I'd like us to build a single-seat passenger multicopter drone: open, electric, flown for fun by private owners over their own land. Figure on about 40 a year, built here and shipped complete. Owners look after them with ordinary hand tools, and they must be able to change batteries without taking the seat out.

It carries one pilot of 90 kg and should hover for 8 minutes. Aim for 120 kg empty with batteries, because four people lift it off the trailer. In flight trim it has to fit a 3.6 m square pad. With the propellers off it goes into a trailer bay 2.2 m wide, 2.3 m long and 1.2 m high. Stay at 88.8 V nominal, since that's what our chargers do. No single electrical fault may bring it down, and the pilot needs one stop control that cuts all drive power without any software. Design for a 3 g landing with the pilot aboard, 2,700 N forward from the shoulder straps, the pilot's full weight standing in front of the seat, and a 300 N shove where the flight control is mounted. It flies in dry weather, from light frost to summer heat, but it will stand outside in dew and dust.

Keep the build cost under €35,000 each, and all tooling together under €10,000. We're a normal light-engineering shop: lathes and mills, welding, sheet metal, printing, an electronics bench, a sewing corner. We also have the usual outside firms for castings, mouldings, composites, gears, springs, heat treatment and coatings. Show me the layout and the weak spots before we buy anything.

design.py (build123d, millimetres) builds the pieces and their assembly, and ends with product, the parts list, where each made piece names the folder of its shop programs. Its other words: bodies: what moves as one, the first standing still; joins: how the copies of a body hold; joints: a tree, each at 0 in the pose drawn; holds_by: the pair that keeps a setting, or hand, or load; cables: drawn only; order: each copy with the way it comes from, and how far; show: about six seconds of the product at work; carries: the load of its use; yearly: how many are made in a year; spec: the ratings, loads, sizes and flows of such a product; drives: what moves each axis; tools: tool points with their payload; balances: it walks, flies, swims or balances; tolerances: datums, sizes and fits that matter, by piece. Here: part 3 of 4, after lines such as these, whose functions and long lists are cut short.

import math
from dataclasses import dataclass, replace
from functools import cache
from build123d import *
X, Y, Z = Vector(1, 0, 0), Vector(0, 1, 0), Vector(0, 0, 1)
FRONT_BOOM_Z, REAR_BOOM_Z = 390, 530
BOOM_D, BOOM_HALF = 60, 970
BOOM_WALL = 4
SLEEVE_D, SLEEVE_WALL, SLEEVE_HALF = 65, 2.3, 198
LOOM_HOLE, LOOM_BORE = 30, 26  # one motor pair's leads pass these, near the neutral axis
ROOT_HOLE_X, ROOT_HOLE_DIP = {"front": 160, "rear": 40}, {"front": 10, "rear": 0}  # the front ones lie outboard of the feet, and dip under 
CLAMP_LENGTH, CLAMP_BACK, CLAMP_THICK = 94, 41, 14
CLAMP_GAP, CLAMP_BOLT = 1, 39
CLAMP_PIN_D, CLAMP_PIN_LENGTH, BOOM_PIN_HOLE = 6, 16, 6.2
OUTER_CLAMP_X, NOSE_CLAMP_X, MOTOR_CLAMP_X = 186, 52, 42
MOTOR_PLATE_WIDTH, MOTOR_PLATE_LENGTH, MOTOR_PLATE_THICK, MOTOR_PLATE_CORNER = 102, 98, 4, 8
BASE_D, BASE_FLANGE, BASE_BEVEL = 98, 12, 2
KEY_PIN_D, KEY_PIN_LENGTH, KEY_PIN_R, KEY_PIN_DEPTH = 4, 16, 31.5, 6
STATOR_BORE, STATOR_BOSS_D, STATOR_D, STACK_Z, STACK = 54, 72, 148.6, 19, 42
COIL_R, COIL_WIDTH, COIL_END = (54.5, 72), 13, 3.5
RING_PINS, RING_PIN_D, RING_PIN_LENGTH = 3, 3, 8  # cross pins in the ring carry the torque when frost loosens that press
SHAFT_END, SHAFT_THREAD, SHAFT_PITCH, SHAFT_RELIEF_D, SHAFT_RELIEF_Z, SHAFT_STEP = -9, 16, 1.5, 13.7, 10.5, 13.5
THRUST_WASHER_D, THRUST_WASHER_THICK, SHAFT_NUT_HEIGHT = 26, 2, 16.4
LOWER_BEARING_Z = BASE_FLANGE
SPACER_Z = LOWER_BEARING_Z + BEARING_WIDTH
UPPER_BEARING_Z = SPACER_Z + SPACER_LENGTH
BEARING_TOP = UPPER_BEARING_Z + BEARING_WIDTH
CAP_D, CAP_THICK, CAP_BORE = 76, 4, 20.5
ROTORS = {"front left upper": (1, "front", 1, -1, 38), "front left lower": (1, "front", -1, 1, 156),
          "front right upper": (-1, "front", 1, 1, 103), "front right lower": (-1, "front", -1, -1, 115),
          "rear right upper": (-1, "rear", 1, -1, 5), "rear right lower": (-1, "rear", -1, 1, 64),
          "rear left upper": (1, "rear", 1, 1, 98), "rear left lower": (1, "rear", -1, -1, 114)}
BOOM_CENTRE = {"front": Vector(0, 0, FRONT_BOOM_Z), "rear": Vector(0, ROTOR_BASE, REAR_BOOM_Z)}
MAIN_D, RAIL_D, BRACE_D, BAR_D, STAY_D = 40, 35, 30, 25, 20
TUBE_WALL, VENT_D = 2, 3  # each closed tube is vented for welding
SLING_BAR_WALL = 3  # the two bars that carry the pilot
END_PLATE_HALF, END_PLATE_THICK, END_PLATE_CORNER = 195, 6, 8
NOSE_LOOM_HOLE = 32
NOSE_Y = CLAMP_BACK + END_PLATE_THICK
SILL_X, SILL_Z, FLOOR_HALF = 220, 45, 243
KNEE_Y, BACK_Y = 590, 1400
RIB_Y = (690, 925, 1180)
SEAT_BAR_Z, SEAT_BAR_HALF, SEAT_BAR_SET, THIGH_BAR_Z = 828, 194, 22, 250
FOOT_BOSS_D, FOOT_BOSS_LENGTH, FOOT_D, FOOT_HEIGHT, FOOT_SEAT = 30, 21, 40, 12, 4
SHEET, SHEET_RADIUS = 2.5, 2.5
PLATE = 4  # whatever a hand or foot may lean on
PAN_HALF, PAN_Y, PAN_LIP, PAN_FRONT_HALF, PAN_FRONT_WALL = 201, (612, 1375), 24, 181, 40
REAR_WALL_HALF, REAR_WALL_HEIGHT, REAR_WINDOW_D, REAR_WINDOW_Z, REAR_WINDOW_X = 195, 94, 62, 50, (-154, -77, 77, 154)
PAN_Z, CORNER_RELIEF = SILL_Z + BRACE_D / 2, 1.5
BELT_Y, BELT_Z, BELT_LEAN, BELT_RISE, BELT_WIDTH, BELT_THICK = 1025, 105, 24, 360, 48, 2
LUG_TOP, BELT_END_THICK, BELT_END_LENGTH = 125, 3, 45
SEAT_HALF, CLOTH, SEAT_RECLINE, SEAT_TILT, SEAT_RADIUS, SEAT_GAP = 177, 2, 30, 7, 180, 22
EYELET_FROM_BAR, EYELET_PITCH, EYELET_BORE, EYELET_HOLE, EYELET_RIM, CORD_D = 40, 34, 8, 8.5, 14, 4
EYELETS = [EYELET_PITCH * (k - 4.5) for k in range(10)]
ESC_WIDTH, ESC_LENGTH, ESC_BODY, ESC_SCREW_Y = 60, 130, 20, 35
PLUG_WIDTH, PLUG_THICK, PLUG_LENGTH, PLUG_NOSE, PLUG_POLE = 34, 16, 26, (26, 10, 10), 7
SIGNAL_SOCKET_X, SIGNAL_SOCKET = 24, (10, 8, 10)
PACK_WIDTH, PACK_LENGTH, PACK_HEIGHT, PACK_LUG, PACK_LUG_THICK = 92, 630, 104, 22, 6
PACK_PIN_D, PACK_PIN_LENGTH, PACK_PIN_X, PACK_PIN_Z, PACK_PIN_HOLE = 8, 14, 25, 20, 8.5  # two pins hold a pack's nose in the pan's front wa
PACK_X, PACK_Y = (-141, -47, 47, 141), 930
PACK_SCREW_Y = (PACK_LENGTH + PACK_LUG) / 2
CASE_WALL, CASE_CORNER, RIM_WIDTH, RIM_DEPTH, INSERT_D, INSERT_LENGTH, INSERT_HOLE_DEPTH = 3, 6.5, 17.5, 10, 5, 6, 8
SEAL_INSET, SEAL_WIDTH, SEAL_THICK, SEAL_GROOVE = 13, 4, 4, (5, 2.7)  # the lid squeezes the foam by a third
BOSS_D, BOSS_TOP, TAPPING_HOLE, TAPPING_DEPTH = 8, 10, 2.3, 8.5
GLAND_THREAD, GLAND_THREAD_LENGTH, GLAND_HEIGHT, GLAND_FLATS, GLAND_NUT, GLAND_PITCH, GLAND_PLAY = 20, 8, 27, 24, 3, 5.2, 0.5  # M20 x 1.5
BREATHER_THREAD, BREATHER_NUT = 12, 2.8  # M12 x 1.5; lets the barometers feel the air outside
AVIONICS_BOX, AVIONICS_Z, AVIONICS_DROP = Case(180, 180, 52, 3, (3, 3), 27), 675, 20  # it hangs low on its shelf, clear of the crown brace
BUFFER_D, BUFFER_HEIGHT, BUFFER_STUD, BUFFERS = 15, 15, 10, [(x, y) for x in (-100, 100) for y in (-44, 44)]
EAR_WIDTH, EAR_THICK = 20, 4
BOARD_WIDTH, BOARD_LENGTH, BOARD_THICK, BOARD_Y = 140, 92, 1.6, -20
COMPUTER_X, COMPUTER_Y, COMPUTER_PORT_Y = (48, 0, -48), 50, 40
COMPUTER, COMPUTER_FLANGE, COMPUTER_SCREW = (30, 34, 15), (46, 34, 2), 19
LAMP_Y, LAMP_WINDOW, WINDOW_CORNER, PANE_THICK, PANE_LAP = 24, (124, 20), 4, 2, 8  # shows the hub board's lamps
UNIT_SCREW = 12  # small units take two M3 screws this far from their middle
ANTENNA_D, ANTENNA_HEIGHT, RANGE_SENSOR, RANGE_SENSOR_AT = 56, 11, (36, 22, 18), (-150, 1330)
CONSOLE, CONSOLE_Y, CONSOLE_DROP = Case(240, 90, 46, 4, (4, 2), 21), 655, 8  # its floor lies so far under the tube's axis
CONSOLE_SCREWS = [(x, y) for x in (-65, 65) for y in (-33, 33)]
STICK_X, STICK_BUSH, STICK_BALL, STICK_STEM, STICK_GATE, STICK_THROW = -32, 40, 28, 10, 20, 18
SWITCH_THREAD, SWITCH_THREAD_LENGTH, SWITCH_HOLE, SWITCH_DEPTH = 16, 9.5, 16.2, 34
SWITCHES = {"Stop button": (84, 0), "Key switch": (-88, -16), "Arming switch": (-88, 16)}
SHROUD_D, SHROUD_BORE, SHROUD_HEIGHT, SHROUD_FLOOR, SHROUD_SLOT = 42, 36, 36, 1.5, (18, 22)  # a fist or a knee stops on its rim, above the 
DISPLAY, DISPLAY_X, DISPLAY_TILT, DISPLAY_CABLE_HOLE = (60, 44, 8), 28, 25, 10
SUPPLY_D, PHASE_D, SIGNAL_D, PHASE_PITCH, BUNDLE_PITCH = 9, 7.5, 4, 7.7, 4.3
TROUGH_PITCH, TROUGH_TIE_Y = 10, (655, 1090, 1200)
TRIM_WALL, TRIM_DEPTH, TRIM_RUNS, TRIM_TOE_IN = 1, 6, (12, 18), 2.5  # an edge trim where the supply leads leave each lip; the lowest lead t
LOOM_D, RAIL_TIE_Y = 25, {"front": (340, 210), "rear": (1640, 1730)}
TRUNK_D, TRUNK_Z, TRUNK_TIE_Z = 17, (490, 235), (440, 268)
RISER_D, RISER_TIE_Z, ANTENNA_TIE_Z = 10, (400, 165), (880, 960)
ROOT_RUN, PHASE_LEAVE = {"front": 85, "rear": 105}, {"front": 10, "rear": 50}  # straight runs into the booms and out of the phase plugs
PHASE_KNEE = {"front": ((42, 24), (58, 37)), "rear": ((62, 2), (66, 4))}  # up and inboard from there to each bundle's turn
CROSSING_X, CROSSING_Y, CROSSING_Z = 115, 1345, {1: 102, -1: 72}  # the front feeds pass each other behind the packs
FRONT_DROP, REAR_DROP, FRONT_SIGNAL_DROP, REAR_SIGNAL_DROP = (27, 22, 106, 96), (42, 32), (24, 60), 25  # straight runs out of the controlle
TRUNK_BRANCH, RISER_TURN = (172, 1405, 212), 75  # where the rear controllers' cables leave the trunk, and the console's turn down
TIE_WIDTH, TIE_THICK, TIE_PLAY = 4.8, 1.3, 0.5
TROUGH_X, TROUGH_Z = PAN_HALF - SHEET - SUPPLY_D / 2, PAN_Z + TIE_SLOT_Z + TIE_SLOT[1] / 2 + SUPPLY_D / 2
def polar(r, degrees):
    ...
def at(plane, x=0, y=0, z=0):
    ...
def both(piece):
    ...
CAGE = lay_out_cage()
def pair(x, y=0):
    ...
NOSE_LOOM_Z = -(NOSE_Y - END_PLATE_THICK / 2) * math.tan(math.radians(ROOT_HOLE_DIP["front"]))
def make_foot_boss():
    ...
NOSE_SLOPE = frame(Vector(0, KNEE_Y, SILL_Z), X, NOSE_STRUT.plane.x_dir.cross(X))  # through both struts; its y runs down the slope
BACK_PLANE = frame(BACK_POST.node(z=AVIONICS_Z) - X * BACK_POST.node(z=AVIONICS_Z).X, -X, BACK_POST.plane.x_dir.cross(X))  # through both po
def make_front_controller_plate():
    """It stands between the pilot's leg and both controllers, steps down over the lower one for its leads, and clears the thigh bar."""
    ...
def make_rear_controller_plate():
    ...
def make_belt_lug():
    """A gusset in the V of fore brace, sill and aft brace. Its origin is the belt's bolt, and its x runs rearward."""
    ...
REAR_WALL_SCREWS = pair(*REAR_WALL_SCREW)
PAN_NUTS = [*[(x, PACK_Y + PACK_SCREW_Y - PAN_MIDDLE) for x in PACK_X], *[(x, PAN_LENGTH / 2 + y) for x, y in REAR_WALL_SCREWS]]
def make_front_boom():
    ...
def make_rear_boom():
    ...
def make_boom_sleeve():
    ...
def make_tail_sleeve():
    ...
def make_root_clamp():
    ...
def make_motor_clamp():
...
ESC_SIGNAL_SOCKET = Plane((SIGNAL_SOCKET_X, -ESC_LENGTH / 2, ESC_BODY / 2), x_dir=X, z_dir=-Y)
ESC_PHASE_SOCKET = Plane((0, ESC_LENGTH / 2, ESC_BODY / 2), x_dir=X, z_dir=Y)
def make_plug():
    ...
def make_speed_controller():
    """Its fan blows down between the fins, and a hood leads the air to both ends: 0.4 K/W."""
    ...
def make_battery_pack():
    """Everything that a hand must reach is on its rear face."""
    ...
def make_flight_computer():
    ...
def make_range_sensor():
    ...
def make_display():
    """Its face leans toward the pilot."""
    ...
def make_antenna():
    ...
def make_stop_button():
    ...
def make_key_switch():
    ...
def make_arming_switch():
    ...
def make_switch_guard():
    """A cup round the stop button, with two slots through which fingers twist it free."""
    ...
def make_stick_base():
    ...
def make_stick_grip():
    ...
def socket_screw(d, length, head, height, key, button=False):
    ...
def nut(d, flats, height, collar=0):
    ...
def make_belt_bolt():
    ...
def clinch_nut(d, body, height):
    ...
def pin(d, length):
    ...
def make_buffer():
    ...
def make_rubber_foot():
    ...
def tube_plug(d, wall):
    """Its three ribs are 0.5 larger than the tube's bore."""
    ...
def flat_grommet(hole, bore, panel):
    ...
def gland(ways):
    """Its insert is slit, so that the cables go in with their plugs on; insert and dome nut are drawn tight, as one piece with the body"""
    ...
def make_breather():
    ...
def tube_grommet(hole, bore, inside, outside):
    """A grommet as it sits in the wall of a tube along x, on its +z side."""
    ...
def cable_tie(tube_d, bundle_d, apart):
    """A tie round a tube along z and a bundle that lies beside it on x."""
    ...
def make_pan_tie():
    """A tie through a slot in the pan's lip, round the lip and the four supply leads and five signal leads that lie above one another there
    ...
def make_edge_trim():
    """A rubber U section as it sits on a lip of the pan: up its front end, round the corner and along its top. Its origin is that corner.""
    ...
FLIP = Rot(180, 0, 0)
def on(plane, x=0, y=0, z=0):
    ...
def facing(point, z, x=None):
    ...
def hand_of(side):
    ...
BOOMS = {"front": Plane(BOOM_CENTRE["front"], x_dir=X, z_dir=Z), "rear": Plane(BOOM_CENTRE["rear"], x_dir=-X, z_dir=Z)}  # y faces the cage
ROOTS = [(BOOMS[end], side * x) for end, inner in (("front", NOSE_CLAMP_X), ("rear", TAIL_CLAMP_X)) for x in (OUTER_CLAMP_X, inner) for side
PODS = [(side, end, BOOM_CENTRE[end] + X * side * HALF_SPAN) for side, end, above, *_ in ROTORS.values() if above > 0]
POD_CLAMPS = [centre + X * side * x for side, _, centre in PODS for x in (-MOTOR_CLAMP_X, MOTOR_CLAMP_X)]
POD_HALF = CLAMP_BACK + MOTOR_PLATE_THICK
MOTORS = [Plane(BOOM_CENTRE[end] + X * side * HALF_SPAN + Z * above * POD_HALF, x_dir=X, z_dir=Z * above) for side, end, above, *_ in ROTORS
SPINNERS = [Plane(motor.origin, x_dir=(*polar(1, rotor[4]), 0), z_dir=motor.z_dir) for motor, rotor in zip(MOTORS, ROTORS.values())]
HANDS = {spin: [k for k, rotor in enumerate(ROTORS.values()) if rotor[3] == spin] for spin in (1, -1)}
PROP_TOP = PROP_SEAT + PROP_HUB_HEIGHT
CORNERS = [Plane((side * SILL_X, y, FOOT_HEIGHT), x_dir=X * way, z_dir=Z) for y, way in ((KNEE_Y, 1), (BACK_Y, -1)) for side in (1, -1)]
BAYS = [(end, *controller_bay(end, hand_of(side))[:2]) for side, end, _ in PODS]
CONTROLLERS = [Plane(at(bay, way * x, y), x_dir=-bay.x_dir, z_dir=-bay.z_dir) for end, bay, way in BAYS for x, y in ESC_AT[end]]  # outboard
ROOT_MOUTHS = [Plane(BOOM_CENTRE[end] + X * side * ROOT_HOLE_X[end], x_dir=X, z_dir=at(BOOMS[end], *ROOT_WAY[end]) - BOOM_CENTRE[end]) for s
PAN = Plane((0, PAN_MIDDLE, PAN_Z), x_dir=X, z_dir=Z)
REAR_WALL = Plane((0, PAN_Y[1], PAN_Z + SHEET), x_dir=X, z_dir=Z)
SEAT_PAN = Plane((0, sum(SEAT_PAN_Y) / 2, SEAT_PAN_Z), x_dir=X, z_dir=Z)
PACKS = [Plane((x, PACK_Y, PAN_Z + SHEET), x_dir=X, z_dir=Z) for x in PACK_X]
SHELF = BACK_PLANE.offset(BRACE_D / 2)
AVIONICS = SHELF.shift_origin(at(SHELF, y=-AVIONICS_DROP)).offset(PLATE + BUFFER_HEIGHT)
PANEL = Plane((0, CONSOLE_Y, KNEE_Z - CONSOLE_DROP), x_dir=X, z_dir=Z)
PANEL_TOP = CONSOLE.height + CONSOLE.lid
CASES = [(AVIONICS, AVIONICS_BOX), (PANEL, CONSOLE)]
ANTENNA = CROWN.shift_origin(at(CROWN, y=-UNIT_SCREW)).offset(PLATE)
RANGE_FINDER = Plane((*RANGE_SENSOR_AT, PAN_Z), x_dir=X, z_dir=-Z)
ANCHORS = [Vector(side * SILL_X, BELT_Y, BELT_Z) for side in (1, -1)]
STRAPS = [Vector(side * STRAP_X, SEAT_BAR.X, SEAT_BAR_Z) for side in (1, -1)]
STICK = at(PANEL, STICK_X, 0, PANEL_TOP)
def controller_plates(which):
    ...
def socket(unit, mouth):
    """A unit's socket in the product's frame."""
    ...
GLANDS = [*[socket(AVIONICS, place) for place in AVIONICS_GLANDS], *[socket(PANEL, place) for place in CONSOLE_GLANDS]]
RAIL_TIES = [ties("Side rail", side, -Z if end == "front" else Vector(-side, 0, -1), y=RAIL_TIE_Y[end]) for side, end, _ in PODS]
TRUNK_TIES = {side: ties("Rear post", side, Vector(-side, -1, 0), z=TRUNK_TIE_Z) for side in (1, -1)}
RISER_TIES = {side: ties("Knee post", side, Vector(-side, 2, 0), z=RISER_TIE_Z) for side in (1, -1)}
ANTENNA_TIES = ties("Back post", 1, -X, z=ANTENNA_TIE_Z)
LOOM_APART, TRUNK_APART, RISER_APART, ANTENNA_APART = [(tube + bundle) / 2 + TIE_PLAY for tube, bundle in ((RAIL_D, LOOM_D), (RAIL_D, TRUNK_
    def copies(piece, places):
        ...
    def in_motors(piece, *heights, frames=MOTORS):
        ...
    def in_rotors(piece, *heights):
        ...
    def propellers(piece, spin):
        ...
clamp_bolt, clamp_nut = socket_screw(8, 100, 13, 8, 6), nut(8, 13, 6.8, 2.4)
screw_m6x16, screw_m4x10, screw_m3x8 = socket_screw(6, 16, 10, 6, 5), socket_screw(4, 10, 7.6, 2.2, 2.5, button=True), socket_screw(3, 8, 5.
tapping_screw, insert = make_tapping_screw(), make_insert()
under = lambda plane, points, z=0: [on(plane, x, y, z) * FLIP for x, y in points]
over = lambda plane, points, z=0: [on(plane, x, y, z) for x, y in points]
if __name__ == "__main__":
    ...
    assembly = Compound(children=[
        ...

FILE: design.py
        *copies(make_front_controller_plate(), controller_plates("front")),  # Front controller plate
        *copies(make_rear_controller_plate(), controller_plates("rear")),  # Rear controller plate
        *copies(make_belt_lug(), [facing(anchor - X * PLATE / 2, X, Y) for anchor in ANCHORS]),  # Belt lug
        *copies(make_foot_boss(), [on(corner) for corner in CORNERS]),  # Foot boss
        *copies(make_rubber_foot(), [on(corner) for corner in CORNERS]),  # Rubber foot
        *copies(socket_screw(6, 16, 10.5, 3.3, 4, button=True), [on(corner, z=-FOOT_SEAT) * FLIP for corner in CORNERS]),  # Foot screw
        *copies(tube_plug(MAIN_D, TUBE_WALL), [facing((side * FLOOR_HALF, y, SILL_Z), X * side) for y in (KNEE_Y, BACK_Y) for side in (1, -1)]),  # Floor tube plug
        *copies(tube_plug(BAR_D, SLING_BAR_WALL), [facing((side * SEAT_BAR_HALF, SEAT_BAR.X, SEAT_BAR_Z), X * side) for side in (1, -1)]),  # Seat bar plug

        on(BOOMS["front"]) * make_front_boom(),  # Front boom-1
        on(BOOMS["rear"]) * make_rear_boom(),  # Rear boom-1
        on(BOOMS["front"]) * make_boom_sleeve(),  # Boom sleeve-1
        on(BOOMS["rear"]) * make_tail_sleeve(),  # Tail sleeve-1
        *copies(tube_plug(BOOM_D, BOOM_WALL), [facing(BOOM_CENTRE[end] + X * side * BOOM_HALF, X * side) for side, end, _ in PODS]),  # Boom plug
        *copies(tube_grommet(LOOM_HOLE, LOOM_BORE, BOOM_D - 2 * BOOM_WALL, SLEEVE_D), [on(mouth) for mouth in ROOT_MOUTHS]),  # Root grommet
        *copies(tube_grommet(LOOM_HOLE, LOOM_BORE, BOOM_D - 2 * BOOM_WALL, BOOM_D), [facing(centre, Y, X) for *_, centre in PODS]),  # Tip grommet
        *copies(flat_grommet(NOSE_LOOM_HOLE, NOSE_LOOM_HOLE - 4, END_PLATE_THICK), [facing((side * ROOT_HOLE_X["front"], NOSE_Y, FRONT_BOOM_Z + NOSE_LOOM_Z), -Y, X) for side in (1, -1)]),  # Nose grommet
        *copies(make_root_clamp(), [facing(at(boom, x), X, boom.y_dir.cross(X) * way) for way in (1, -1) for boom, x in ROOTS]),  # Root clamp
        *copies(clamp_bolt, [facing(at(boom, x, -CLAMP_BACK, z), -boom.y_dir, X) for boom, x in ROOTS for z in (-CLAMP_BOLT, CLAMP_BOLT)]),  # Root bolt
        *copies(clamp_nut, [facing(at(boom, x, NOSE_Y, z), boom.y_dir, X) for boom, x in ROOTS for z in (-CLAMP_BOLT, CLAMP_BOLT)]),  # Root nut
        *copies(make_motor_clamp(), [facing(centre, X, Y * way) for way in (1, -1) for centre in POD_CLAMPS]),  # Motor clamp
        *copies(pin(CLAMP_PIN_D, CLAMP_PIN_LENGTH), [*[facing(at(boom, OUTER_CLAMP_X, -CLAMP_BACK), boom.y_dir) for boom in BOOMS.values()], *[facing(centre + Z * CLAMP_BACK, -Z) for centre in POD_CLAMPS[::2]]]),  # Clamp pin
        *in_motors(make_motor_plate(), -MOTOR_PLATE_THICK),  # Motor plate

        *copies(clamp_bolt, [Pos(centre + Vector(0, y, POD_HALF)) for centre in POD_CLAMPS for y in (-CLAMP_BOLT, CLAMP_BOLT)]),  # Pod bolt
        *copies(clamp_nut, [Pos(centre + Vector(0, y, -POD_HALF)) * FLIP for centre in POD_CLAMPS for y in (-CLAMP_BOLT, CLAMP_BOLT)]),  # Pod nut

        *in_motors(make_motor_base(), 0),  # Motor base
        *copies(screw_m6x16, [place for motor in MOTORS for place in under(motor, MOTOR_SCREWS, -MOTOR_PLATE_THICK)]),  # Motor screw
        *copies(pin(KEY_PIN_D, KEY_PIN_LENGTH), [on(motor, KEY_PIN_R, 0, BASE_FLANGE - KEY_PIN_DEPTH) for motor in MOTORS]),  # Stator pin
        *in_motors(make_motor_guard(), BASE_FLANGE),  # Motor guard
        *in_motors(make_stator_core(), 0),  # Stator core
        *in_motors(make_stator_winding(), 0),  # Stator winding
        *in_motors(make_bearing_outer(), LOWER_BEARING_Z, UPPER_BEARING_Z),  # Bearing outer
        *in_motors(make_outer_spacer(), SPACER_Z),  # Outer spacer
        *in_motors(make_circlip(), BEARING_TOP),  # Circlip
        *in_rotors(make_bearing_inner(), LOWER_BEARING_Z, UPPER_BEARING_Z),  # Bearing inner
        *in_rotors(make_inner_spacer(), SPACER_Z),  # Inner spacer
        *in_rotors(make_motor_shaft(), 0),  # Motor shaft
        *in_rotors(make_thrust_washer(), LOWER_BEARING_Z - THRUST_WASHER_THICK),  # Thrust washer
        *in_rotors(nut(SHAFT_THREAD, 24, SHAFT_NUT_HEIGHT), LOWER_BEARING_Z - THRUST_WASHER_THICK - SHAFT_NUT_HEIGHT),  # Shaft nut
        *in_rotors(make_motor_bell(), 0),  # Motor bell
        *in_rotors(make_rotor_ring(), 0),  # Rotor ring
        *copies(pin(RING_PIN_D, RING_PIN_LENGTH), [on(rotor) * hole.location for rotor in SPINNERS for hole in RING_PIN_HOLES]),  # Ring pin
        *in_rotors(make_magnet_ring(), 0),  # Magnet ring
        *propellers(make_propeller_anticlockwise(), 1),  # Propeller anticlockwise
        *propellers(make_propeller_clockwise(), -1),  # Propeller clockwise
        *in_rotors(make_propeller_cap(), PROP_TOP),  # Propeller cap
        *copies(socket_screw(6, 40, 10, 6, 5), [place for rotor in SPINNERS for place in over(rotor, PROP_HOLES, PROP_TOP + CAP_THICK)]),  # Propeller screw

        Pos() * make_seat_sling(),  # Seat sling-1
        *copies(make_seat_bolster(), [facing(X * x, X, Y) for x in (SEAT_HALF, -SEAT_HALF - CLOTH)]),  # Seat bolster
        on(SEAT_PAN, z=PLATE) * make_seat_cushion(),  # Seat cushion-1
        *copies(make_eyelet(), [on(lacing, y=-EYELET_FROM_BAR) for lacing in LACINGS]),  # Eyelet
        *copies(make_seat_lace(), [facing(lacing.origin, lacing.x_dir, lacing.y_dir) for lacing in LACINGS]),  # Seat lace
        on(BELT_PLANE) * make_belt_webbing(),  # Belt webbing-1
        on(BELT_PLANE, y=BELT_RISE) * make_belt_buckle(),  # Belt buckle-1
        *copies(make_belt_end(), over(BELT_PLANE, pair(BELT_X)[::-1])),  # Belt end
        *copies(make_belt_bolt(), [facing(anchor + X * side * (PLATE / 2 + BELT_END_THICK), X * side) for side, anchor in zip((1, -1), ANCHORS)]),  # Belt bolt
        *copies(nut(10, 16, 8.4, 3), [facing(anchor - X * side * PLATE / 2, X * -side) for side, anchor in zip((1, -1), ANCHORS)]),  # Belt nut
        *copies(make_shoulder_strap(), [Pos(strap) for strap in STRAPS]),  # Shoulder strap

        *copies(make_battery_pack(), [on(pack) for pack in PACKS]),  # Battery pack
        *copies(screw_m6x16, [on(pack, 0, PACK_SCREW_Y, PACK_LUG_THICK) for pack in PACKS]),  # Pack screw
        *copies(screw_m6x16, over(REAR_WALL, REAR_WALL_SCREWS, SHEET)),  # Wall screw
        *copies(clinch_nut(6, 11, 4), under(PAN, PAN_NUTS)),  # Pack nut
        *copies(make_speed_controller(), [on(unit) for unit in CONTROLLERS]),  # Speed controller
        *copies(socket_screw(5, 10, 9.5, 2.75, 3, button=True), [place for unit in CONTROLLERS for place in under(unit, [(0, -ESC_SCREW_Y), (0, ESC_SCREW_Y)], -SHEET)]),  # Controller screw
        *copies(make_plug(), [*[on(socket(unit, ESC_SUPPLY_SOCKET)) for unit in CONTROLLERS], *[on(socket(pack, mouth)) for pack in PACKS for mouth in PACK_SOCKETS.values()]]),  # Supply plug
        *copies(make_plug(), [on(socket(unit, ESC_PHASE_SOCKET)) for unit in CONTROLLERS]),  # Phase plug

        on(AVIONICS) * make_avionics_tray(),  # Avionics tray-1
        on(AVIONICS, z=AVIONICS_BOX.height) * make_avionics_cover(),  # Avionics cover-1
        on(AVIONICS, 0, BOARD_Y + LAMP_Y, AVIONICS_BOX.height + AVIONICS_BOX.lid) * make_lamp_pane(),  # Lamp pane-1
        on(AVIONICS, z=AVIONICS_BOX.height - SEAL_GROOVE[1]) * make_avionics_seal(),  # Avionics seal-1
        *copies(gland(AVIONICS_WAYS), [on(place) for place in GLANDS[:4]]),  # Avionics gland
        on(socket(AVIONICS, BREATHER)) * make_breather(),  # Breather-1
        on(socket(AVIONICS, BREATHER), z=-CASE_WALL) * FLIP * nut(BREATHER_THREAD, 15, BREATHER_NUT),  # Breather nut-1
        *copies(make_buffer(), over(SHELF, BUFFERS, PLATE)),  # Buffer
        *copies(nut(4, 7, 3.2, 1.8), [*over(AVIONICS, EARS, EAR_THICK), *under(SHELF, BUFFERS)]),  # Buffer nut
        on(AVIONICS, 0, BOARD_Y, BOSS_TOP) * make_hub_board(),  # Hub board-1
        *copies(tapping_screw, over(AVIONICS, BOARD_BOSSES, BOSS_TOP + BOARD_THICK)),  # Board screw
        *copies(make_flight_computer(), [on(AVIONICS, x, COMPUTER_Y, BOSS_TOP) for x in COMPUTER_X]),  # Flight computer
        *copies(tapping_screw, over(AVIONICS, COMPUTER_BOSSES, BOSS_TOP + COMPUTER_FLANGE[2])),  # Avionics screw
        on(ANTENNA) * make_antenna(),  # Antenna-1
        on(RANGE_FINDER) * make_range_sensor(),  # Range sensor-1
        *copies(screw_m3x8, [*under(ANTENNA, pair(UNIT_SCREW), -PLATE), *under(RANGE_FINDER, pair(UNIT_SCREW), -SHEET)]),  # Sensor screw

        on(PANEL) * make_console_tray(),  # Console tray-1
        on(PANEL, z=CONSOLE.height) * make_console_cover(),  # Console cover-1
        on(PANEL, z=CONSOLE.height - SEAL_GROOVE[1]) * make_console_seal(),  # Console seal-1
        *copies(insert, under(PANEL, CONSOLE_SCREWS)),  # Console insert
        *copies(screw_m4x10, under(PANEL, CONSOLE_SCREWS, -PLATE)),  # Console plate screw
        *copies(gland(CONSOLE_WAYS), [on(place) for place in GLANDS[4:]]),  # Console gland
        on(PANEL, DISPLAY_X, 0, PANEL_TOP) * make_display(),  # Display-1
        *copies(screw_m3x8, under(PANEL, DISPLAY_SCREWS, CONSOLE.height)),  # Console screw
        Pos(STICK) * make_stick_base(),  # Stick base-1
        Pos(STICK) * make_stick_grip(),  # Stick grip-1
        Pos(STICK - Z * CONSOLE.lid) * FLIP * nut(STICK_BUSH, 46, 5),  # Stick nut-1
        on(PANEL, *SWITCHES["Stop button"], PANEL_TOP) * make_switch_guard(),  # Switch guard-1
        on(PANEL, *SWITCHES["Stop button"], PANEL_TOP + SHROUD_FLOOR) * make_stop_button(),  # Stop button-1
        on(PANEL, *SWITCHES["Key switch"], PANEL_TOP) * make_key_switch(),  # Key switch-1
        on(PANEL, *SWITCHES["Arming switch"], PANEL_TOP) * make_arming_switch(),  # Arming switch-1
        *copies(nut(SWITCH_THREAD, 19, 2.5), under(PANEL, SWITCHES.values(), CONSOLE.height)),  # Switch nut

        *copies(nut(GLAND_THREAD, GLAND_FLATS, GLAND_NUT), [on(place, z=-CASE_WALL) * FLIP for place in GLANDS]),  # Gland nut
        *copies(insert, [place for plane, case in CASES for place in over(plane, lid_screws(case), case.height)]),  # Cover insert
        *copies(screw_m4x10, [place for plane, case in CASES for place in over(plane, lid_screws(case), case.height + case.lid)]),  # Cover screw
        *copies(cable_tie(RAIL_D, LOOM_D, LOOM_APART), [on(tie) for row in RAIL_TIES for tie in row]),  # Loom tie
        *copies(cable_tie(RAIL_D, TRUNK_D, TRUNK_APART), [on(tie) for row in TRUNK_TIES.values() for tie in row]),  # Trunk tie
        *copies(cable_tie(BRACE_D, RISER_D, RISER_APART), [on(tie) for row in RISER_TIES.values() for tie in row]),  # Riser tie
        *copies(cable_tie(BRACE_D, SIGNAL_D + 2 * TIE_PLAY, ANTENNA_APART), [on(tie) for tie in ANTENNA_TIES]),  # Antenna tie
        *copies(make_pan_tie(), [Pos(side * (TROUGH_X + SHEET / 2), y, TROUGH_Z - SUPPLY_D / 2) for side in (1, -1) for y in TROUGH_TIE_Y]),  # Pan tie
        *copies(make_edge_trim(), [Pos(side * (PAN_HALF - SHEET / 2), PAN_Y[0] + SHEET + SHEET_RADIUS + CORNER_RELIEF, PAN_Z + PAN_LIP) for side in (1, -1)]),  # Edge trim
    ])


# ---------------------------------------------------------------- Cables

def lead(d, colour, corners):
    """A cable along straight runs between these corners, which it rounds at over three diameters."""
    ways = [(b - a).normalized() for a, b in zip(corners, corners[1:])]
    wanted = [0, *(3.3 * d * math.tan(math.radians(a.get_angle(b)) / 2) for a, b in zip(ways, ways[1:])), 0]
    room = [(b - a).length / max(p + q, 1e-9) for a, b, p, q in zip(corners, corners[1:], wanted, wanted[1:])]
    through = [(corners[0], ways[0])]
    for k in range(1, len(ways)):
        cut = max(wanted[k], 2) * min(1, 0.98 * room[k - 1], 0.98 * room[k])
        through += [(corners[k] - ways[k - 1] * cut, ways[k - 1]), (corners[k] + ways[k] * cut, ways[k])]
    through.append((corners[-1], ways[-1]))
    return {"d": d, "finish": f"{colour} rubber", "through": [["frame", [round(v, 2) for v in point], [round(v, 4) for v in way]] for point, way in through]}


def alongside(corners, offset, start=0):
    """The corners of a cable that keeps its place in a flat bundle; offset is that place on the run that leaves corner start."""
    ways = [(b - a).normalized() for a, b in zip(corners, corners[1:])]
    carried = lambda v, a, b: v - (a + b) * (v.dot(b) / (1 + a.dot(b)))
    offsets = {start: offset}
    for k in range(start + 1, len(ways)):
        offsets[k] = carried(offsets[k - 1], ways[k - 1], ways[k])
    for k in range(start - 1, -1, -1):
        offsets[k] = carried(offsets[k + 1], ways[k + 1], ways[k])
    mitred = [offsets[k] - ways[k] * (offsets[k].dot(ways[k - 1]) / (1 + ways[k].dot(ways[k - 1]))) for k in range(1, len(ways))]
    return [corner + v for corner, v in zip(corners, [offsets[0], *mitred, offsets[len(ways) - 1]])]


def phase_leads(k):
    """From controller k along the side rail, through the boom and into the winding of motor k."""
    side, end, above, *_ = list(ROTORS.values())[k]
    mouth, tip, plug = ROOT_MOUTHS[k // 2], PODS[k // 2][2], socket(CONTROLLERS[k], ESC_PHASE_SOCKET)
    near, far = [at(tie, LOOM_APART) for tie in RAIL_TIES[k // 2]]
    run = (far - near).normalized()
    shared = [near - run * 30, far + run * 45, at(mouth, z=ROOT_RUN[end]), mouth.origin, tip, tip + Y * (sum(COIL_R) / 2)]
    own = alongside(shared, X * side * above * PHASE_PITCH / 2, 2)
    start, leave = at(plug, z=PLUG_LENGTH), at(plug, z=PLUG_LENGTH + PHASE_LEAVE[end])
    rise, inboard = PHASE_KNEE[end][k % 2]
    knee = leave + plug.z_dir * rise - CONTROLLERS[k].z_dir * inboard
    corners = [start, leave, knee, *own, own[-1] + Z * above * (POD_HALF + STACK_Z - COIL_END)]
    return [lead(PHASE_D, "black", alongside(corners, mouth.y_dir * row * PHASE_PITCH, 5)) for row in (-1, 0, 1)]


CHANNELS = [{"front": 1, "rear": 4}, {"front": 0, "rear": 5}, {"front": 2, "rear": 7}, {"front": 3, "rear": 6}]  # the motors that each pack feeds: diagonal, and turning opposite ways
PACK_SIDES = [int(math.copysign(1, x)) for x in PACK_X]
PACK_REAR = PACK_Y + PACK_LENGTH / 2


def supply_leads(n):
    """The plus and minus leads from pack n: up to its rear controller, and across the pan and along its far side to its front one."""
    side, outer, leads = PACK_SIDES[n], n in (0, 3), []
    for pole, colour in ((1, "red"), (-1, "black")):
        def out_of(plug, way, *runs):
            """From this lead's pole; the plus one lies this way."""
            return [at(plug, math.copysign(PLUG_POLE, pole * plug.x_dir.dot(way)), z=PLUG_LENGTH + run) for run in (0, *runs)]

        front, rear = [socket(CONTROLLERS[k], ESC_SUPPLY_SOCKET) for k in CHANNELS[n].values()]
        low, high = [socket(PACKS[n], mouth) for mouth in PACK_SOCKETS.values()]
        to_rear = [*out_of(high, X * side, 30), *out_of(rear, Y, REAR_DROP[pole < 0])[::-1]]
        lane = 2 * (not outer) + (pole < 0)
        level, behind, first = TROUGH_Z + lane * TROUGH_PITCH, CROSSING_Y - lane * TROUGH_PITCH, out_of(low, X * side, 8)
        crossing = [Vector(first[0].X, behind, CROSSING_Z[side]), Vector(-side * CROSSING_X, behind, CROSSING_Z[side])][:1 + (abs(first[0].X + side * CROSSING_X) > 60)]
        last = out_of(front, -Y, FRONT_DROP[lane])
        leaving = [(TROUGH_X, KNEE_Y)] if lane else [(TROUGH_X, TROUGH_TIE_Y[0]), (TROUGH_X - TRIM_TOE_IN, KNEE_Y)]
        to_front = [*first, *crossing, *[Vector(-side * x, y, level) for x, y in [(TROUGH_X, behind), *leaving]], *last[::-1]]
        leads += [lead(SUPPLY_D, colour, corners) for corners in (to_rear, to_front)]
    return leads


def signal_leads():
    """The sixteen cables that leave the avionics box, all but the antenna's in a trunk on each rear post, and the four from the packs to their front controllers."""
    def out_of(unit, mouth, run):
        return [at(socket(unit, mouth), z=SIGNAL_SOCKET[2] + v) for v in (0, run)]

    def trough(side, lane, *ys):
        return [Vector(side * (TROUGH_X + 2), y, TROUGH_Z + 4 * TROUGH_PITCH + lane * BUNDLE_PITCH) for y in ys]

    def console(side, lane, inside):
        """Along the trough, up behind the knee post, and through the gland."""
        way, place = CONSOLE_WAYS[lane], GLANDS[4 + (side < 0)]
        across = polar(BUNDLE_PITCH / math.sqrt(3), 120 * lane)
        top, foot = [at(tie, RISER_APART + across[0], across[1]) for tie in RISER_TIES[side]]
        out = at(place, *way, RISER_TURN)
        return [*trough(side, 2 + lane, PACK_REAR + 20, TROUGH_TIE_Y[0] - 15), Vector(foot.X, foot.Y, trough(side, 2 + lane, 0)[0].Z), top + Z * 25, out - Z * 40 - Y * 20, out,
                at(place, *way, -GLAND_THREAD_LENGTH - 6), *[at(PANEL, x, y, CONSOLE.gland_z + way[1]) for x, y in inside]]

    stop = SWITCHES["Stop button"][0]
    ends = {"stick A": console(1, 0, [(stop + 6, -16), (0, -16), (STICK_X + 16, -8)]), "stick B": console(-1, 0, [(STICK_X - 18, 0)]),
            "stop 1": console(-1, 1, [(-74, 2.6), (-52, 26), (0, 26), (stop - 6, 4)]), "stop 2": console(-1, 2, [(-74, -2.6), (-52, -26), (0, -26), (stop - 6, -4)]),
            "stop 3": console(1, 1, [(stop + 6.5, -2.6)]), "stop 4": console(1, 2, [(stop + 6.5, 2.6)])}
    sensor = at(RANGE_FINDER, 0, -RANGE_SENSOR[1] / 2, RANGE_SENSOR[2] / 2)
    ends["range sensor"] = [*[Vector(sensor.X, PAN_Y[1] + SIGNAL_D, z) for z in (PAN_Z + REAR_WALL_HEIGHT, sensor.Z)], sensor]
    leads = []
    for n, (channel, side) in enumerate(zip(CHANNELS, PACK_SIDES)):
        inlet, outlet = PACK_SIGNAL_SOCKETS[::-side]
        ends[f"pack {n + 1}"] = out_of(PACKS[n], inlet, 30)[::-1]
        ends[f"controller {n + 1}"] = [Vector(side * TRUNK_BRANCH[0], *TRUNK_BRANCH[1:]), *out_of(CONTROLLERS[channel["rear"]], ESC_SIGNAL_SOCKET, REAR_SIGNAL_DROP)[::-1]]
        lane, first = int(n in (1, 2)), out_of(PACKS[n], outlet, 16)
        behind, along = first[1].Y + 14 + n * BUNDLE_PITCH, trough(-side, lane, 0)[0]
        last = out_of(CONTROLLERS[channel["front"]], ESC_SIGNAL_SOCKET, FRONT_SIGNAL_DROP[lane])
        leads.append(lead(SIGNAL_D, "black", [*first, Vector(first[0].X, behind, along.Z), *trough(-side, lane, behind, KNEE_Y - 10), *last[::-1]]))

    for n, (names, place, side) in enumerate(zip(PORT_NAMES, GLANDS, PACK_SIDES)):
        for k, (name, way) in enumerate(zip(names, AVIONICS_WAYS)):
            x, y = PORTS[name]
            start = [at(AVIONICS, x, BOARD_Y + y, z) for z in (BOSS_TOP + BOARD_THICK, AVIONICS_BOX.gland_z + way[1])]
            start += [at(place, *way, z) for z in (-GLAND_THREAD_LENGTH - 4, GLAND_HEIGHT + 20)]
            if name == "antenna":
                side_way = [at(AVIONICS, EARS[0][0] - EAR_WIDTH, y, AVIONICS_BOX.gland_z) for y in (-AVIONICS_BOX.length / 2 - GLAND_HEIGHT - 20, AVIONICS_BOX.length / 2)]
                post, aerial = [at(tie, ANTENNA_APART, z=z) for tie, z in zip(ANTENNA_TIES, (-25, 25))], at(ANTENNA, 0, ANTENNA_D / 2, 4)
                rest = [*side_way, *post, aerial + Y * 55, aerial]
            else:
                across = [(slot - 1) * BUNDLE_PITCH for slot in divmod(4 * (n % 2) + k, 3)]
                trunk = [at(tie, TRUNK_APART + across[0], across[1], z - tie.origin.Z) for tie, z in zip(TRUNK_TIES[side], TRUNK_Z)]
                rest = [*trunk, *ends[name]]
            leads.append(lead(SIGNAL_D, "black", [*start, *rest]))
    return leads


def box_leads():
    """The short leads inside the avionics box and the console."""
    level, port_y = AVIONICS_BOX.height - RIM_DEPTH, BOARD_Y + COMPUTER_PORT_Y
    leads = [lead(3, "grey", [at(AVIONICS, x, y, z) for y, z in ((port_y, BOSS_TOP + BOARD_THICK), (port_y, level), (COMPUTER_Y, level), (COMPUTER_Y, BOSS_TOP + COMPUTER[2]))]) for x in COMPUTER_X]
    level, key, start = CONSOLE.height - 15, Vector(*SWITCHES["Key switch"]), Vector(*SWITCHES["Arming switch"])
    runs = [(key + X * 7, (STICK_X - 16, -8)), (key + Y * 7, start - Y * 7), (start + X * 7, (STICK_X - 16, 8))]
    leads += [lead(2, "grey", [at(PANEL, z=level) + Vector(point) for point in run]) for run in runs]
    return [*leads, lead(3, "grey", [at(PANEL, x, 0, z) for x, z in ((DISPLAY_X, PANEL_TOP), (DISPLAY_X, level), (STICK_X + 18, level))])]


# ---------------------------------------------------------------- Pieces, joins and order

def named(piece, *numbers):
    return [f"{piece}-{n}" for n in numbers]


def upto(piece, last, first=1):
    return named(piece, *range(first, last + 1))


def share(piece, k, each):
    """The copies of a piece that belong to set k, counted from 0."""
    return upto(piece, (k + 1) * each, k * each + 1)


def made(material, finish, *pieces):
    return {piece: {"folder": piece.lower().replace(" ", "_"), "material": material, "finish": finish} for piece in pieces}


def unit(name, material, finish, grams, *threads, **more):
    return {"bought": name, "material": material, "finish": finish, "grams": grams, **({"threads": list(threads)} if threads else {}), **more}


def thread(male, d, pitch, x, y, start, end):
    return {"male": male, "d": d, "pitch": pitch, "from": [x, y, start], "to": [x, y, end]}


def put(names, way=None, travel=80, **more):
    return {"put": [names] if isinstance(names, str) else list(names), **({"from": [round(v, 5) for v in way], "travel": travel} if way else {}), **more}


def put_by(names, *moves):
    return put(names, path=[[round(v, 3) for v in move] for move in moves])


def group(name, *steps):
    return {"group": name, "steps": list(steps)}


CAGE_PAINT, BLACK, BRIGHT = "#3d4650 paint", "#17181a paint", "aluminium"
SMALL_THREADS = [thread(False, 3, 0.5, x, 0, 0, 7) for x, _ in pair(UNIT_SCREW)]  # brass inserts in the plastic cases
SWITCH_THREADS = [thread(True, SWITCH_THREAD, 1, 0, 0, 0, -SWITCH_THREAD_LENGTH)]
MOTOR_SET = "frameless brushless outrunner motor, stator 149 x 42 with 24 slots, 28 poles of N42SH, 40 rpm/V, 120 V, 36 N m rated, 50 N m peak"
JOYSTICK = "sealed Hall-effect joystick with twist grip and thumb wheel, spring-centred, two independent channels, each 12 V with terminated CAN"
LAP_BELT = "lap belt of a four-point aircraft harness, 48 mm webbing, lift-lever buckle, 13 kN"
BOOM_TUBE = "roll-wrapped carbon tube 60 x 52, 1940 long, 50% of its plies at 45 degrees, glass outer ply, supplied cut and drilled"
PROPELLERS = {k: f"Propeller {hand}-{n}" for spin, hand in ((1, "anticlockwise"), (-1, "clockwise")) for n, k in enumerate(HANDS[spin], 1)}

PIECES = {
    **made("aluminium 6061-T6", CAGE_PAINT, *dict.fromkeys(name.rpartition("-")[0] for name in CAGE), "Nose plate", "Tail plate", "Foot boss", "Belt lug", "Console plate", "Console cheek",
           "Footplate", "Avionics shelf", "Antenna plate"),
    **made("aluminium 5052-H32", CAGE_PAINT, "Floor pan", "Seat pan", "Rear wall", "Front controller plate", "Rear controller plate"),
    **made("aluminium 6061-T6", "#35362f paint", "Boom sleeve", "Tail sleeve"),
    **made("aluminium 6061-T6", "black anodised", "Root clamp", "Motor clamp", "Motor plate", "Motor base", "Motor guard", "Motor bell"),
    **made("aluminium 6061-T6", BRIGHT, "Propeller cap", "Outer spacer"),
    **made("aluminium 5052-H32", BLACK, "Avionics cover", "Console cover"),
    **made("PA12", BLACK, "Avionics tray", "Console tray"),
    **made("structural steel S355", BLACK, "Rotor ring"),
    **made("stainless steel 420", "stainless steel", "Motor shaft"),
    **made("stainless steel 303", "stainless steel", "Inner spacer"),
    **made("foam", "black rubber", "Avionics seal", "Console seal"),
    **made("fabric", "#45444a fabric", "Seat sling", "Seat bolster"),
    **made("acrylic", "clear", "Lamp pane"),
    **made("FR4", "green plastic", "Hub board"),
    "Stator core": unit(MOTOR_SET, "electrical steel", "grey steel", 1740),
    "Stator winding": unit(MOTOR_SET, "copper", "copper", 755),
    "Magnet ring": unit(MOTOR_SET, "neodymium", "nickel", 355),
    **{piece: unit(BOOM_TUBE, "carbon fibre", "#35362f plastic", 2100) for piece in ("Front boom", "Rear boom")},
    "Propeller anticlockwise": unit("carbon propeller 54 x 24 inch, two blades, for 3000 rpm, CCW", "carbon fibre", "#4c535e plastic", 520),
    "Propeller clockwise": unit("carbon propeller 54 x 24 inch, two blades, for 3000 rpm, CW", "carbon fibre", "#4c535e plastic", 520),
    **{piece: {"bought": "deep groove ball bearing 6004-2RS C3, 20 x 42 x 12", "material": "steel", "finish": "steel"} for piece in ("Bearing inner", "Bearing outer")},
    "Circlip": unit("bore circlip DIN 472 42 x 1.75, groove 44.5 x 1.85", "spring steel", "blackened spring steel", 5.4, flexible=True),
    "Thrust washer": unit("support washer DIN 988 16 x 26 x 2", "steel", "blackened steel", 5),
    "Shaft nut": unit("all-metal self-locking nut ISO 10513 M16x1.5, 24 across flats, 16.4 high", "steel", "zinc steel", 38, thread(False, SHAFT_THREAD, SHAFT_PITCH, 0, 0, 0, SHAFT_NUT_HEIGHT)),
    "Ring pin": {"bought": "ISO2338 3x8"}, "Stator pin": {"bought": "ISO2338 4x16"}, "Clamp pin": {"bought": "ISO2338 6x16"},
    **{piece: {"bought": "ISO4762 M8x100", "finish": "blackened steel"} for piece in ("Root bolt", "Pod bolt")},
    **{piece: {"bought": "ISO7040 M8"} for piece in ("Root nut", "Pod nut")},
    "Motor screw": {"bought": "ISO4762 M6x16", "finish": "zinc steel"}, **{piece: {"bought": "ISO4762 M6x16"} for piece in ("Pack screw", "Wall screw")},
    **{piece: {"bought": "ISO7380 M4x10"} for piece in ("Cover screw", "Console plate screw")},
    **{piece: {"bought": "ISO7380 M3x8"} for piece in ("Sensor screw", "Console screw")},
    **{piece: {"bought": "TAPPING 2.9x9.5"} for piece in ("Board screw", "Avionics screw")},
    **{piece: {"bought": "INSERT M4x6"} for piece in ("Cover insert", "Console insert")},

    "Propeller screw": {"bought": "ISO4762 M6x40", "finish": "zinc steel"}, "Foot screw": {"bought": "ISO7380 M6x16"}, "Controller screw": {"bought": "ISO7380 M5x10"},
    "Belt bolt": {"bought": "ISO4017 M10x20"}, "Belt nut": {"bought": "ISO7040 M10"}, "Buffer nut": {"bought": "ISO10511 M4"}, "Pack nut": {"bought": "CLINCH M6"},
    "Rubber foot": unit("hard rubber foot 40 x 12 with steel washer, 90 Shore A, screw hole M6, 80 kg", "rubber", "black rubber", 16),
    "Floor tube plug": unit("soft ribbed end plug for round tube 40 x 2", "TPE", "black plastic", 7),
    "Seat bar plug": unit("soft ribbed end plug for round tube 25 x 3", "TPE", "black plastic", 3),
    "Boom plug": unit("soft ribbed end plug for round tube 60 x 4", "TPE", "black plastic", 15),
    "Root grommet": unit("rubber grommet for a 30 mm hole, 6.5 mm wall", "rubber", "black rubber", 3),
    "Tip grommet": unit("rubber grommet for a 30 mm hole, 4 mm wall", "rubber", "black rubber", 2),
    "Nose grommet": unit("rubber grommet for a 32 mm hole, 6 mm wall", "rubber", "black rubber", 3),
    "Edge trim": unit("self-adhesive rubber U edge trim 4.5 x 7 for 2.5 mm sheet, 30 long", "rubber", "black rubber", 1),
    "Footplate grip": unit("self-adhesive gritted non-slip sheet for outdoor treads, 347 x 495 x 0.8, cut to the footplate's taper", "rubber", "black rubber", 140),
    **{piece: unit(f"cable gland M20 x 1.5 with sealing ring and a slit insert for {count} cables of 4 mm, nylon, IP66", "PA6", "black plastic", 12, thread(True, GLAND_THREAD, 1.5, 0, 0, 0, -GLAND_THREAD_LENGTH))
       for piece, count in (("Avionics gland", 4), ("Console gland", 3))},
    "Gland nut": unit("hex lock nut M20x1.5, 24 across flats, 3 high", "brass", "nickel", 4.7, thread(False, GLAND_THREAD, 1.5, 0, 0, 0, GLAND_NUT)),
    "Breather": unit("screw-in membrane vent M12 x 1.5 with sealing ring, IP67", "PA6", "black plastic", 2, thread(True, BREATHER_THREAD, 1.5, 0, 0, 0, -GLAND_THREAD_LENGTH)),
    "Breather nut": unit("hex lock nut M12x1.5, 15 across flats, 2.8 high", "brass", "nickel", 2.3, thread(False, BREATHER_THREAD, 1.5, 0, 0, 0, BREATHER_NUT)),
    "Seat cushion": unit("energy-absorbing aircraft seat foam pad, firm, 350 x 300 x 38", "foam", "black fabric", 370),
    "Eyelet": unit("spur-tooth sail eyelet, 8 mm bore, for 2 mm cloth", "brass", "nickel", 0.8),
    "Seat lace": unit("polyester cord 4 mm, 3 kN", "cord", "#77777c fabric", 2),
    "Belt webbing": unit(LAP_BELT, "fabric", "black fabric", 70), "Belt buckle": unit(LAP_BELT, "steel", "blackened steel", 190), "Belt end": unit(LAP_BELT, "steel", "blackened steel", 48),
    "Shoulder strap": unit("shoulder strap of a four-point aircraft harness, 48 mm webbing, adjustable, with steel tongue and a wrap-round end for a 25 mm bar, 11 kN", "fabric", "black fabric", 118),
    "Battery pack": unit("lithium-ion battery pack 24S 88.8 V 25 Ah of high-rate cells, 200 A, 400 A peak, in a sealed aluminium case, with protection board, thermistors, 250 A fuse, 250 A contactor with 12 V coil that breaks 400 A at 101 V, "
                         "precharge, insulation monitor, charging socket, isolated CAN in and out, and an isolated 12 V 1 A outlet", "aluminium", BLACK, 11800),
    "Speed controller": unit("sensorless brushless speed controller 120 V 220 A, isolated and terminated CAN, potted, finned case with hood and sealed fan", "aluminium", "black anodised", 750,
                             *[thread(False, 5, 0.8, 0, y, 0, 11) for y in (-ESC_SCREW_Y, ESC_SCREW_Y)]),
    "Supply plug": unit("keyed, latching, sealed plug, 2 poles, 180 A, 300 A peak", "PA6", "black plastic", 35),
    "Phase plug": unit("keyed, latching, sealed motor plug, 3 poles, 180 A, 300 A peak, with contacts that release from the housing", "PA6", "#c0281e plastic", 30),
    "Buffer": unit("rubber buffer mount 15 x 15 M4, two studs 10 mm, of high-damping silicone, 30 Shore A, loss factor 0.3", "steel", "black rubber", 8,
                   thread(True, 4, 0.7, 0, 0, 0, -BUFFER_STUD), thread(True, 4, 0.7, 0, 0, BUFFER_HEIGHT, BUFFER_HEIGHT + BUFFER_STUD)),
    "Flight computer": unit("flight controller with inertial sensors and barometer, six fail-silent CAN ports, 12 V 2 W", "aluminium", "#d8641e plastic", 40),
    "Antenna": unit("sealed satellite receiver with compass, terminated CAN, 12 V 1 W", "ABS", "#2b3038 plastic", 35, *SMALL_THREADS),
    "Range sensor": unit("sealed laser range sensor 40 m, terminated CAN, 12 V 1 W", "ABS", "black plastic", 20, *SMALL_THREADS),
    "Display": unit("flight display 2.4 inch in a sloping case with panel gasket, CAN, 12 V 1 W", "ABS", "black plastic", 50, *SMALL_THREADS),
    "Stick base": unit(JOYSTICK, "PA6", "black plastic", 140, thread(True, STICK_BUSH, 1.5, 0, 0, 0, -14)), "Stick grip": unit(JOYSTICK, "PA6", "black plastic", 110),
    "Stick nut": unit("hex lock nut M40x1.5, 46 across flats, 5 high", "brass", "nickel", 24, thread(False, STICK_BUSH, 1.5, 0, 0, 0, 5)),
    "Stop button": unit("sealed emergency stop button 16 mm, 30 mm head, twist release, 4 NC, 3 A", "PA6", "red plastic", 23, *SWITCH_THREADS),
    "Key switch": unit("sealed panel key switch 16 mm, 2 positions, maintained, 3 A", "brass", "nickel", 30, *SWITCH_THREADS),
    "Arming switch": unit("sealed momentary push button, M16x1 barrel, 3 A", "stainless steel", "stainless steel", 18, *SWITCH_THREADS),
    "Switch guard": unit("protective shroud for a 16 mm emergency stop button, 42 x 36, with finger slots", "aluminium", "black anodised", 32),
    "Switch nut": unit("hex lock nut M16x1, 19 across flats, 2.5 high", "brass", "nickel", 2.4, thread(False, SWITCH_THREAD, 1, 0, 0, 0, 2.5)),
    **{piece: unit("cable tie 4.8 x 200", "PA6", "black plastic", 1.3, flexible=True) for piece in ("Loom tie", "Trunk tie", "Pan tie")},
    **{piece: unit("cable tie 4.8 x 160", "PA6", "black plastic", 1, flexible=True) for piece in ("Riser tie", "Antenna tie")},
}


def joined(kind, ones, others):
    """Each of ones with its partner among others, or all with the same one."""
    return [[one, other, kind] for one, other in zip(ones, [others] * len(ones) if isinstance(others, str) else others)]


def twice(names):
    return [name for name in names for _ in range(2)]


BAY_PLATES = [*upto("Front controller plate", 2), *upto("Rear controller plate", 2)]
BAY_TUBES = [[f"{piece} {hand_of(side)}-1" for piece in (("Knee post", "Nose brace") if end == "front" else ("Rear post", "Tail strut"))] for side, end, _ in PODS]
POD_BOOMS = [f"{end.capitalize()} boom-1" for _, end, _ in PODS]
SLEEVES = ["Boom sleeve-1", "Tail sleeve-1"]
LID_SCREWS = len(lid_screws(CONSOLE))
LACED_BARS = [bar for bar in ("Seat bar-1", "Thigh bar-1") for _ in EYELETS]
PINNED_CLAMPS = [*named("Root clamp", 9, 13), *named("Motor clamp", 1, 3, 5, 7)]

# Every screw in a tapped hole or clinch nut takes medium threadlocker. M6 screws are drawn to 8 N m, the shaft nuts to 40 N m.
JOINS = [
    # The cage is TIG welded in a jig; its sheets are stitched on.
    *[[name, other, "weld"] for name, tube in CAGE.items() for other in tube.notched],
    *[[name, "Nose plate-1" if y == NOSE_Y else "Tail plate-1", "weld"] for name, tube in CAGE.items() for y in tube.faced],
    *joined("weld", upto("Foot boss", 4), twice(upto("Floor tube", 2))),
    *[join for tubes_met in (upto("Sill", 2), both("Fore brace"), both("Aft brace")) for join in joined("weld", upto("Belt lug", 2), tubes_met)],
    *joined("weld", upto("Floor rib", 3), "Floor pan-1"), *joined("weld", both("Nose strut"), "Footplate-1"), *joined("weld", both("Back post"), "Avionics shelf-1"),
    *[[plate, tube, "weld"] for plate, bay in zip(BAY_PLATES, BAY_TUBES) for tube in bay],
    ["Antenna plate-1", "Roof tube-3", "weld"], *joined("weld", [*upto("Console cheek", 2), "Console plate-1"], "Knee tube-1"), *joined("weld", upto("Console cheek", 2), "Console plate-1"),
    *joined("weld", [*upto("Floor rib", 2), "Floor pan-1"], "Seat pan-1"),
    *joined("press", upto("Floor tube plug", 4), twice(upto("Floor tube", 2))), *joined("press", upto("Seat bar plug", 2), "Seat bar-1"),
    # The booms are gripped by split clamps, which their through bolts draw shut at 10 N m, and are clocked by pins.
    *joined("glue", SLEEVES, POD_BOOMS[::2]), *joined("press", upto("Boom plug", 4), POD_BOOMS), *joined("press", upto("Clamp pin", 6), PINNED_CLAMPS),
    # Motors; stator and magnets are bonded with an epoxy for 180 C
    *joined("press", upto("Bearing outer", 16), twice(upto("Motor base", 8))), *joined("press", upto("Bearing inner", 16), twice(upto("Motor shaft", 8))),
    *joined("press", upto("Stator pin", 8), upto("Motor base", 8)), *joined("glue", upto("Stator core", 8), upto("Motor base", 8)),
    *joined("press", upto("Motor shaft", 8), upto("Motor bell", 8)), *joined("press", upto("Rotor ring", 8), upto("Motor bell", 8)), *joined("glue", upto("Magnet ring", 8), upto("Rotor ring", 8)),
    *[join for k in range(8) for join in joined("press", share("Ring pin", k, RING_PINS), f"Rotor ring-{k + 1}")],
    # Seat; one cord is laced along each bar, and is drawn as separate turns
    *joined("sew", upto("Seat bolster", 2), "Seat sling-1"), *joined("crimp", upto("Eyelet", len(LACINGS)), "Seat sling-1"),
    *joined("tie", upto("Seat lace", len(LACINGS)), LACED_BARS), *joined("linked", upto("Seat lace", len(LACINGS)), upto("Eyelet", len(LACINGS))),
    ["Seat cushion-1", "Seat pan-1", "glue"], *joined("tie", upto("Shoulder strap", 2), "Seat bar-1"),
    # Electrics; the lamp pane lies on an elastic bond of neutral-cure silicone, 0.5 mm thick, which isn't drawn
    *joined("press", upto("Pack nut", len(PAN_NUTS)), "Floor pan-1"), ["Lamp pane-1", "Avionics cover-1", "glue"],
    *joined("press", share("Cover insert", 0, LID_SCREWS), "Avionics tray-1"), *joined("press", [*share("Cover insert", 1, LID_SCREWS), *upto("Console insert", 4)], "Console tray-1"),
    # The plugs latch in their sockets
    *joined("press", upto("Supply plug", 16), [*upto("Speed controller", 8), *twice(upto("Battery pack", 4))]), *joined("press", upto("Phase plug", 8), upto("Speed controller", 8)),
    *joined("tie", upto("Loom tie", 8), twice([f"Side rail {hand_of(side)}-1" for side, *_ in PODS])), *joined("tie", upto("Trunk tie", 4), twice(both("Rear post"))),
    *joined("tie", upto("Riser tie", 4), twice(both("Knee post"))), *joined("tie", upto("Antenna tie", 2), "Back post left-1"), *joined("tie", upto("Pan tie", 6), "Floor pan-1"),
    *joined("glue", upto("Edge trim", 2), "Floor pan-1"), ["Footplate grip-1", "Footplate-1", "glue"],
]


def cage_steps():
    axis = lambda name: CAGE[name].plane.x_dir
    standing = lambda *pieces: [put(name, axis(name)) for piece in pieces for name in both(piece)]
    leaning = lambda piece, post: [put(name, axis(upright), 120) for name, upright in zip(both(piece), both(post))]
    tail = sum((axis(name) for name in both("Tail strut")), Vector()).normalized()
    return [
        put("Floor tube-1"), put(upto("Sill", 2), Y), put(upto("Floor rib", 3), Y, BACK_Y - RIB_Y[0] + BRACE_D), put("Floor tube-2", Y), put(upto("Foot boss", 4), -Z),
        put("Floor pan-1", Z, 120), put("Seat pan-1", Z), *standing("Knee post", "Rear post", "Nose strut"), put("Thigh bar-1", Z, 300),
        *leaning("Nose brace", "Knee post"), *leaning("Fore brace", "Knee post"), *leaning("Aft brace", "Rear post"), put(upto("Belt lug", 2), Z), put(upto("Front controller plate", 2), Z, 350),
        group("tail", put("Tail tube-1"), put("Tail diagonal-1", axis("Tail diagonal-1")), put("Tail strut left-1", X), put("Tail strut right-1", -X)), put("@tail", tail),
        group("rails", put("Knee tube-1"), put("Side rail left-1", X), put("Side rail right-1", -X)), put("@rails", Z), put("Console plate-1", Y), put(upto("Console cheek", 2), Y, 110),
        *standing("Dash strut", "Back post"), put("Avionics shelf-1", BACK_PLANE.z_dir), *standing("Back stay"), put("Crown brace-1", axis("Crown brace-1")),
        group("roof", put("Arch-2"), put(upto("Roof tube", 3), X), put("Nose diagonal-1", X), put("Arch-1", X)), put("@roof", Z),
        put("Nose plate-1", -Y), put("Tail plate-1", Y), put("Seat bar-1", -Y), put("Antenna plate-1", Z), put("Footplate-1", -NOSE_SLOPE.z_dir),
        *[put(plate, bay.z_dir) for plate, (end, bay, _) in zip(BAY_PLATES, BAYS) if end == "rear"],
        put(named("Floor tube plug", 1, 3) + ["Seat bar plug-1"], X), put(named("Floor tube plug", 2, 4) + ["Seat bar plug-2"], -X),
        put(upto("Rubber foot", 4), -Z), put(upto("Foot screw", 4), -Z), put(upto("Pack nut", len(PAN_NUTS)), -Z), put(upto("Nose grommet", 2), -Y), put(upto("Edge trim", 2), Z),
        put("Footplate grip-1", NOSE_SLOPE.z_dir),
    ]


def boom_steps():
    steps = []
    for k, (end, boom) in enumerate(BOOMS.items()):
        out, outer = -boom.y_dir, share("Root clamp", k + 2, 4)
        steps += [group(f"{end} boom", put(f"{end.capitalize()} boom-1"), put(SLEEVES[k], X, BOOM_HALF + SLEEVE_HALF), put(share("Root grommet", k, 2), ROOT_MOUTHS[2 * k].z_dir), put(share("Tip grommet", k, 2), Y)),
                  put(share("Root clamp", k, 4), out), put(f"@{end} boom", out), put(outer, out), put(f"Clamp pin-{k + 1}", out),
                  put(share("Root bolt", k, 8), out, 110), put(share("Root nut", k, 8), -out, 16)]
    return [*steps, put(upto("Motor clamp", 8), Z), put(upto("Clamp pin", 6, 3), Z), put(upto("Motor clamp", 16, 9), -Z), put(named("Motor plate", 1, 3, 5, 7), Z),
            put(named("Motor plate", 2, 4, 6, 8), -Z), put(upto("Pod bolt", 16), Z, 110), put(upto("Pod nut", 16), -Z)]


def motor_steps(k):
    n, out = k + 1, MOTORS[k].z_dir
    one = lambda piece, way=out: put(f"{piece}-{n}", way)
    bearing = lambda j: put([f"Bearing outer-{2 * k + j}", f"Bearing inner-{2 * k + j}"], out)
    screws = [put_by([name for name, (_, y) in zip(share("Motor screw", k, 4), MOTOR_SCREWS) if y * way > 0], out * -18, MOTORS[k].y_dir * 60 * way) for way in (1, -1)]
    pins = [put(name, -socket(SPINNERS[k], hole).z_dir, 20) for name, hole in zip(share("Ring pin", k, RING_PINS), RING_PIN_HOLES)]
    # The bell, chilled to -40 C, drops into the ring with its slots over the pins, and grows tight as it warms.
    return [group(f"rotor {n}", one("Rotor ring", None), one("Magnet ring"), *pins, one("Motor bell"), put(f"Motor shaft-{n}", out, 100)),
            group(f"motor {n}", one("Motor base", None), bearing(1), one("Outer spacer"), one("Inner spacer"), bearing(2), one("Circlip"), one("Stator pin"), one("Motor guard"),
                  put([f"Stator core-{n}", f"Stator winding-{n}"], out), put(f"@rotor {n}", out, 100), one("Thrust washer", -out), one("Shaft nut", -out)),
            put(f"@motor {n}", out), *screws]


def controller_steps(k):
    """The two speed controllers of one pod go on from outside, with their plugs."""
    (side, end, _), bay, up = PODS[k], BAYS[k][1], CONTROLLERS[2 * k].y_dir
    way_out = (X * side * -100, Z * 900) if end == "front" else (X * side * -70, Y * 600)
    return [put(share("Speed controller", k, 2), -bay.z_dir), put_by(share("Controller screw", k, 4), bay.z_dir * 20, *way_out),
            *[put_by(share(piece, k, 2), up * way * (PLUG_NOSE[2] + 1), bay.z_dir * -100) for piece, way in (("Supply plug", -1), ("Phase plug", 1))]]


def pack_steps():
    """The packs slide in through the tail, under the seat, the outer ones first; each is moved to its lane and pushed home on its pins. No part of the seat is undone to change them."""
    slides = [put_by(f"Battery pack-{k + 1}", Y * (PACK_PIN_LENGTH + 2), Z * 4, *([X * (PACK_X[1] - PACK_X[k])] if k != 1 else []), Y * 1400) for k in (0, 3, 2, 1)]
    return [*slides, put(upto("Pack screw", 4), Z, 120), put_by(upto("Supply plug", 16, 9), Y * 40, Z * 60, X * 700), put_by("Rear wall-1", Z * 5, Y * -60, Z * 130), put(upto("Wall screw", 2), Z, 120)]


def gland_steps(piece, first, places, up):
    return [step for k, place in enumerate(places) for step in (put(f"{piece}-{k + 1}", place.z_dir), put_by(f"Gland nut-{first + k}", place.z_dir * -20, up * 80))]


def electric_steps():
    back, breather = AVIONICS.z_dir, socket(AVIONICS, BREATHER).z_dir
    return [
        *[step for k in range(4) for step in controller_steps(k)],
        group("panel", put("Console cover-1"), put(["Stick base-1", "Stick grip-1"], Z), put(["Switch guard-1", "Display-1"], Z), put([f"{switch}-1" for switch in SWITCHES], Z),
              put(["Stick nut-1", *upto("Switch nut", 3), *upto("Console screw", 2)], -Z)),
        group("console", put("Console tray-1"), put(upto("Console insert", 4), -Z), put([*share("Cover insert", 1, LID_SCREWS), "Console seal-1"], Z), *gland_steps("Console gland", 5, GLANDS[4:], Z),
              put("@panel", Z), put(share("Cover screw", 1, LID_SCREWS), Z)),
        put_by("@console", Z * 50, X * 500), put_by(upto("Console plate screw", 4), Z * -20, Y * 150, Z * 700),
        put("Range sensor-1", -Z), put("Antenna-1", Z), put(upto("Sensor screw", 2), -Z, 20), put(upto("Sensor screw", 4, 3), Z, 20),
        group("avionics", put("Avionics tray-1"), put([*share("Cover insert", 0, LID_SCREWS), "Avionics seal-1"], back), *gland_steps("Avionics gland", 1, GLANDS[:4], back),
              put("Breather-1", breather), put_by("Breather nut-1", breather * -20, back * 80), put(upto("Buffer", 4), -back), put(upto("Buffer nut", 4), back),
              put([*upto("Flight computer", 3), "Hub board-1"], back), put([*upto("Avionics screw", len(COMPUTER_BOSSES)), *upto("Board screw", len(BOARD_BOSSES))], back),
              put("Avionics cover-1", back), put("Lamp pane-1", back), put(share("Cover screw", 0, LID_SCREWS), back)),
        put_by("@avionics", back * (BUFFER_STUD + 1), AVIONICS.y_dir * -160, Y * -500, Z * 290, X * 450), put(upto("Buffer nut", 8, 5), -back),
        *pack_steps(),
        put([*upto("Loom tie", 8), *upto("Trunk tie", 4), *upto("Riser tie", 4), *upto("Antenna tie", 2), *upto("Pan tie", 6)], in_place="tied"),
        *[put(named("Boom plug", *numbers), X * side) for side, numbers in ((1, (1, 4)), (-1, (2, 3)))],
    ]
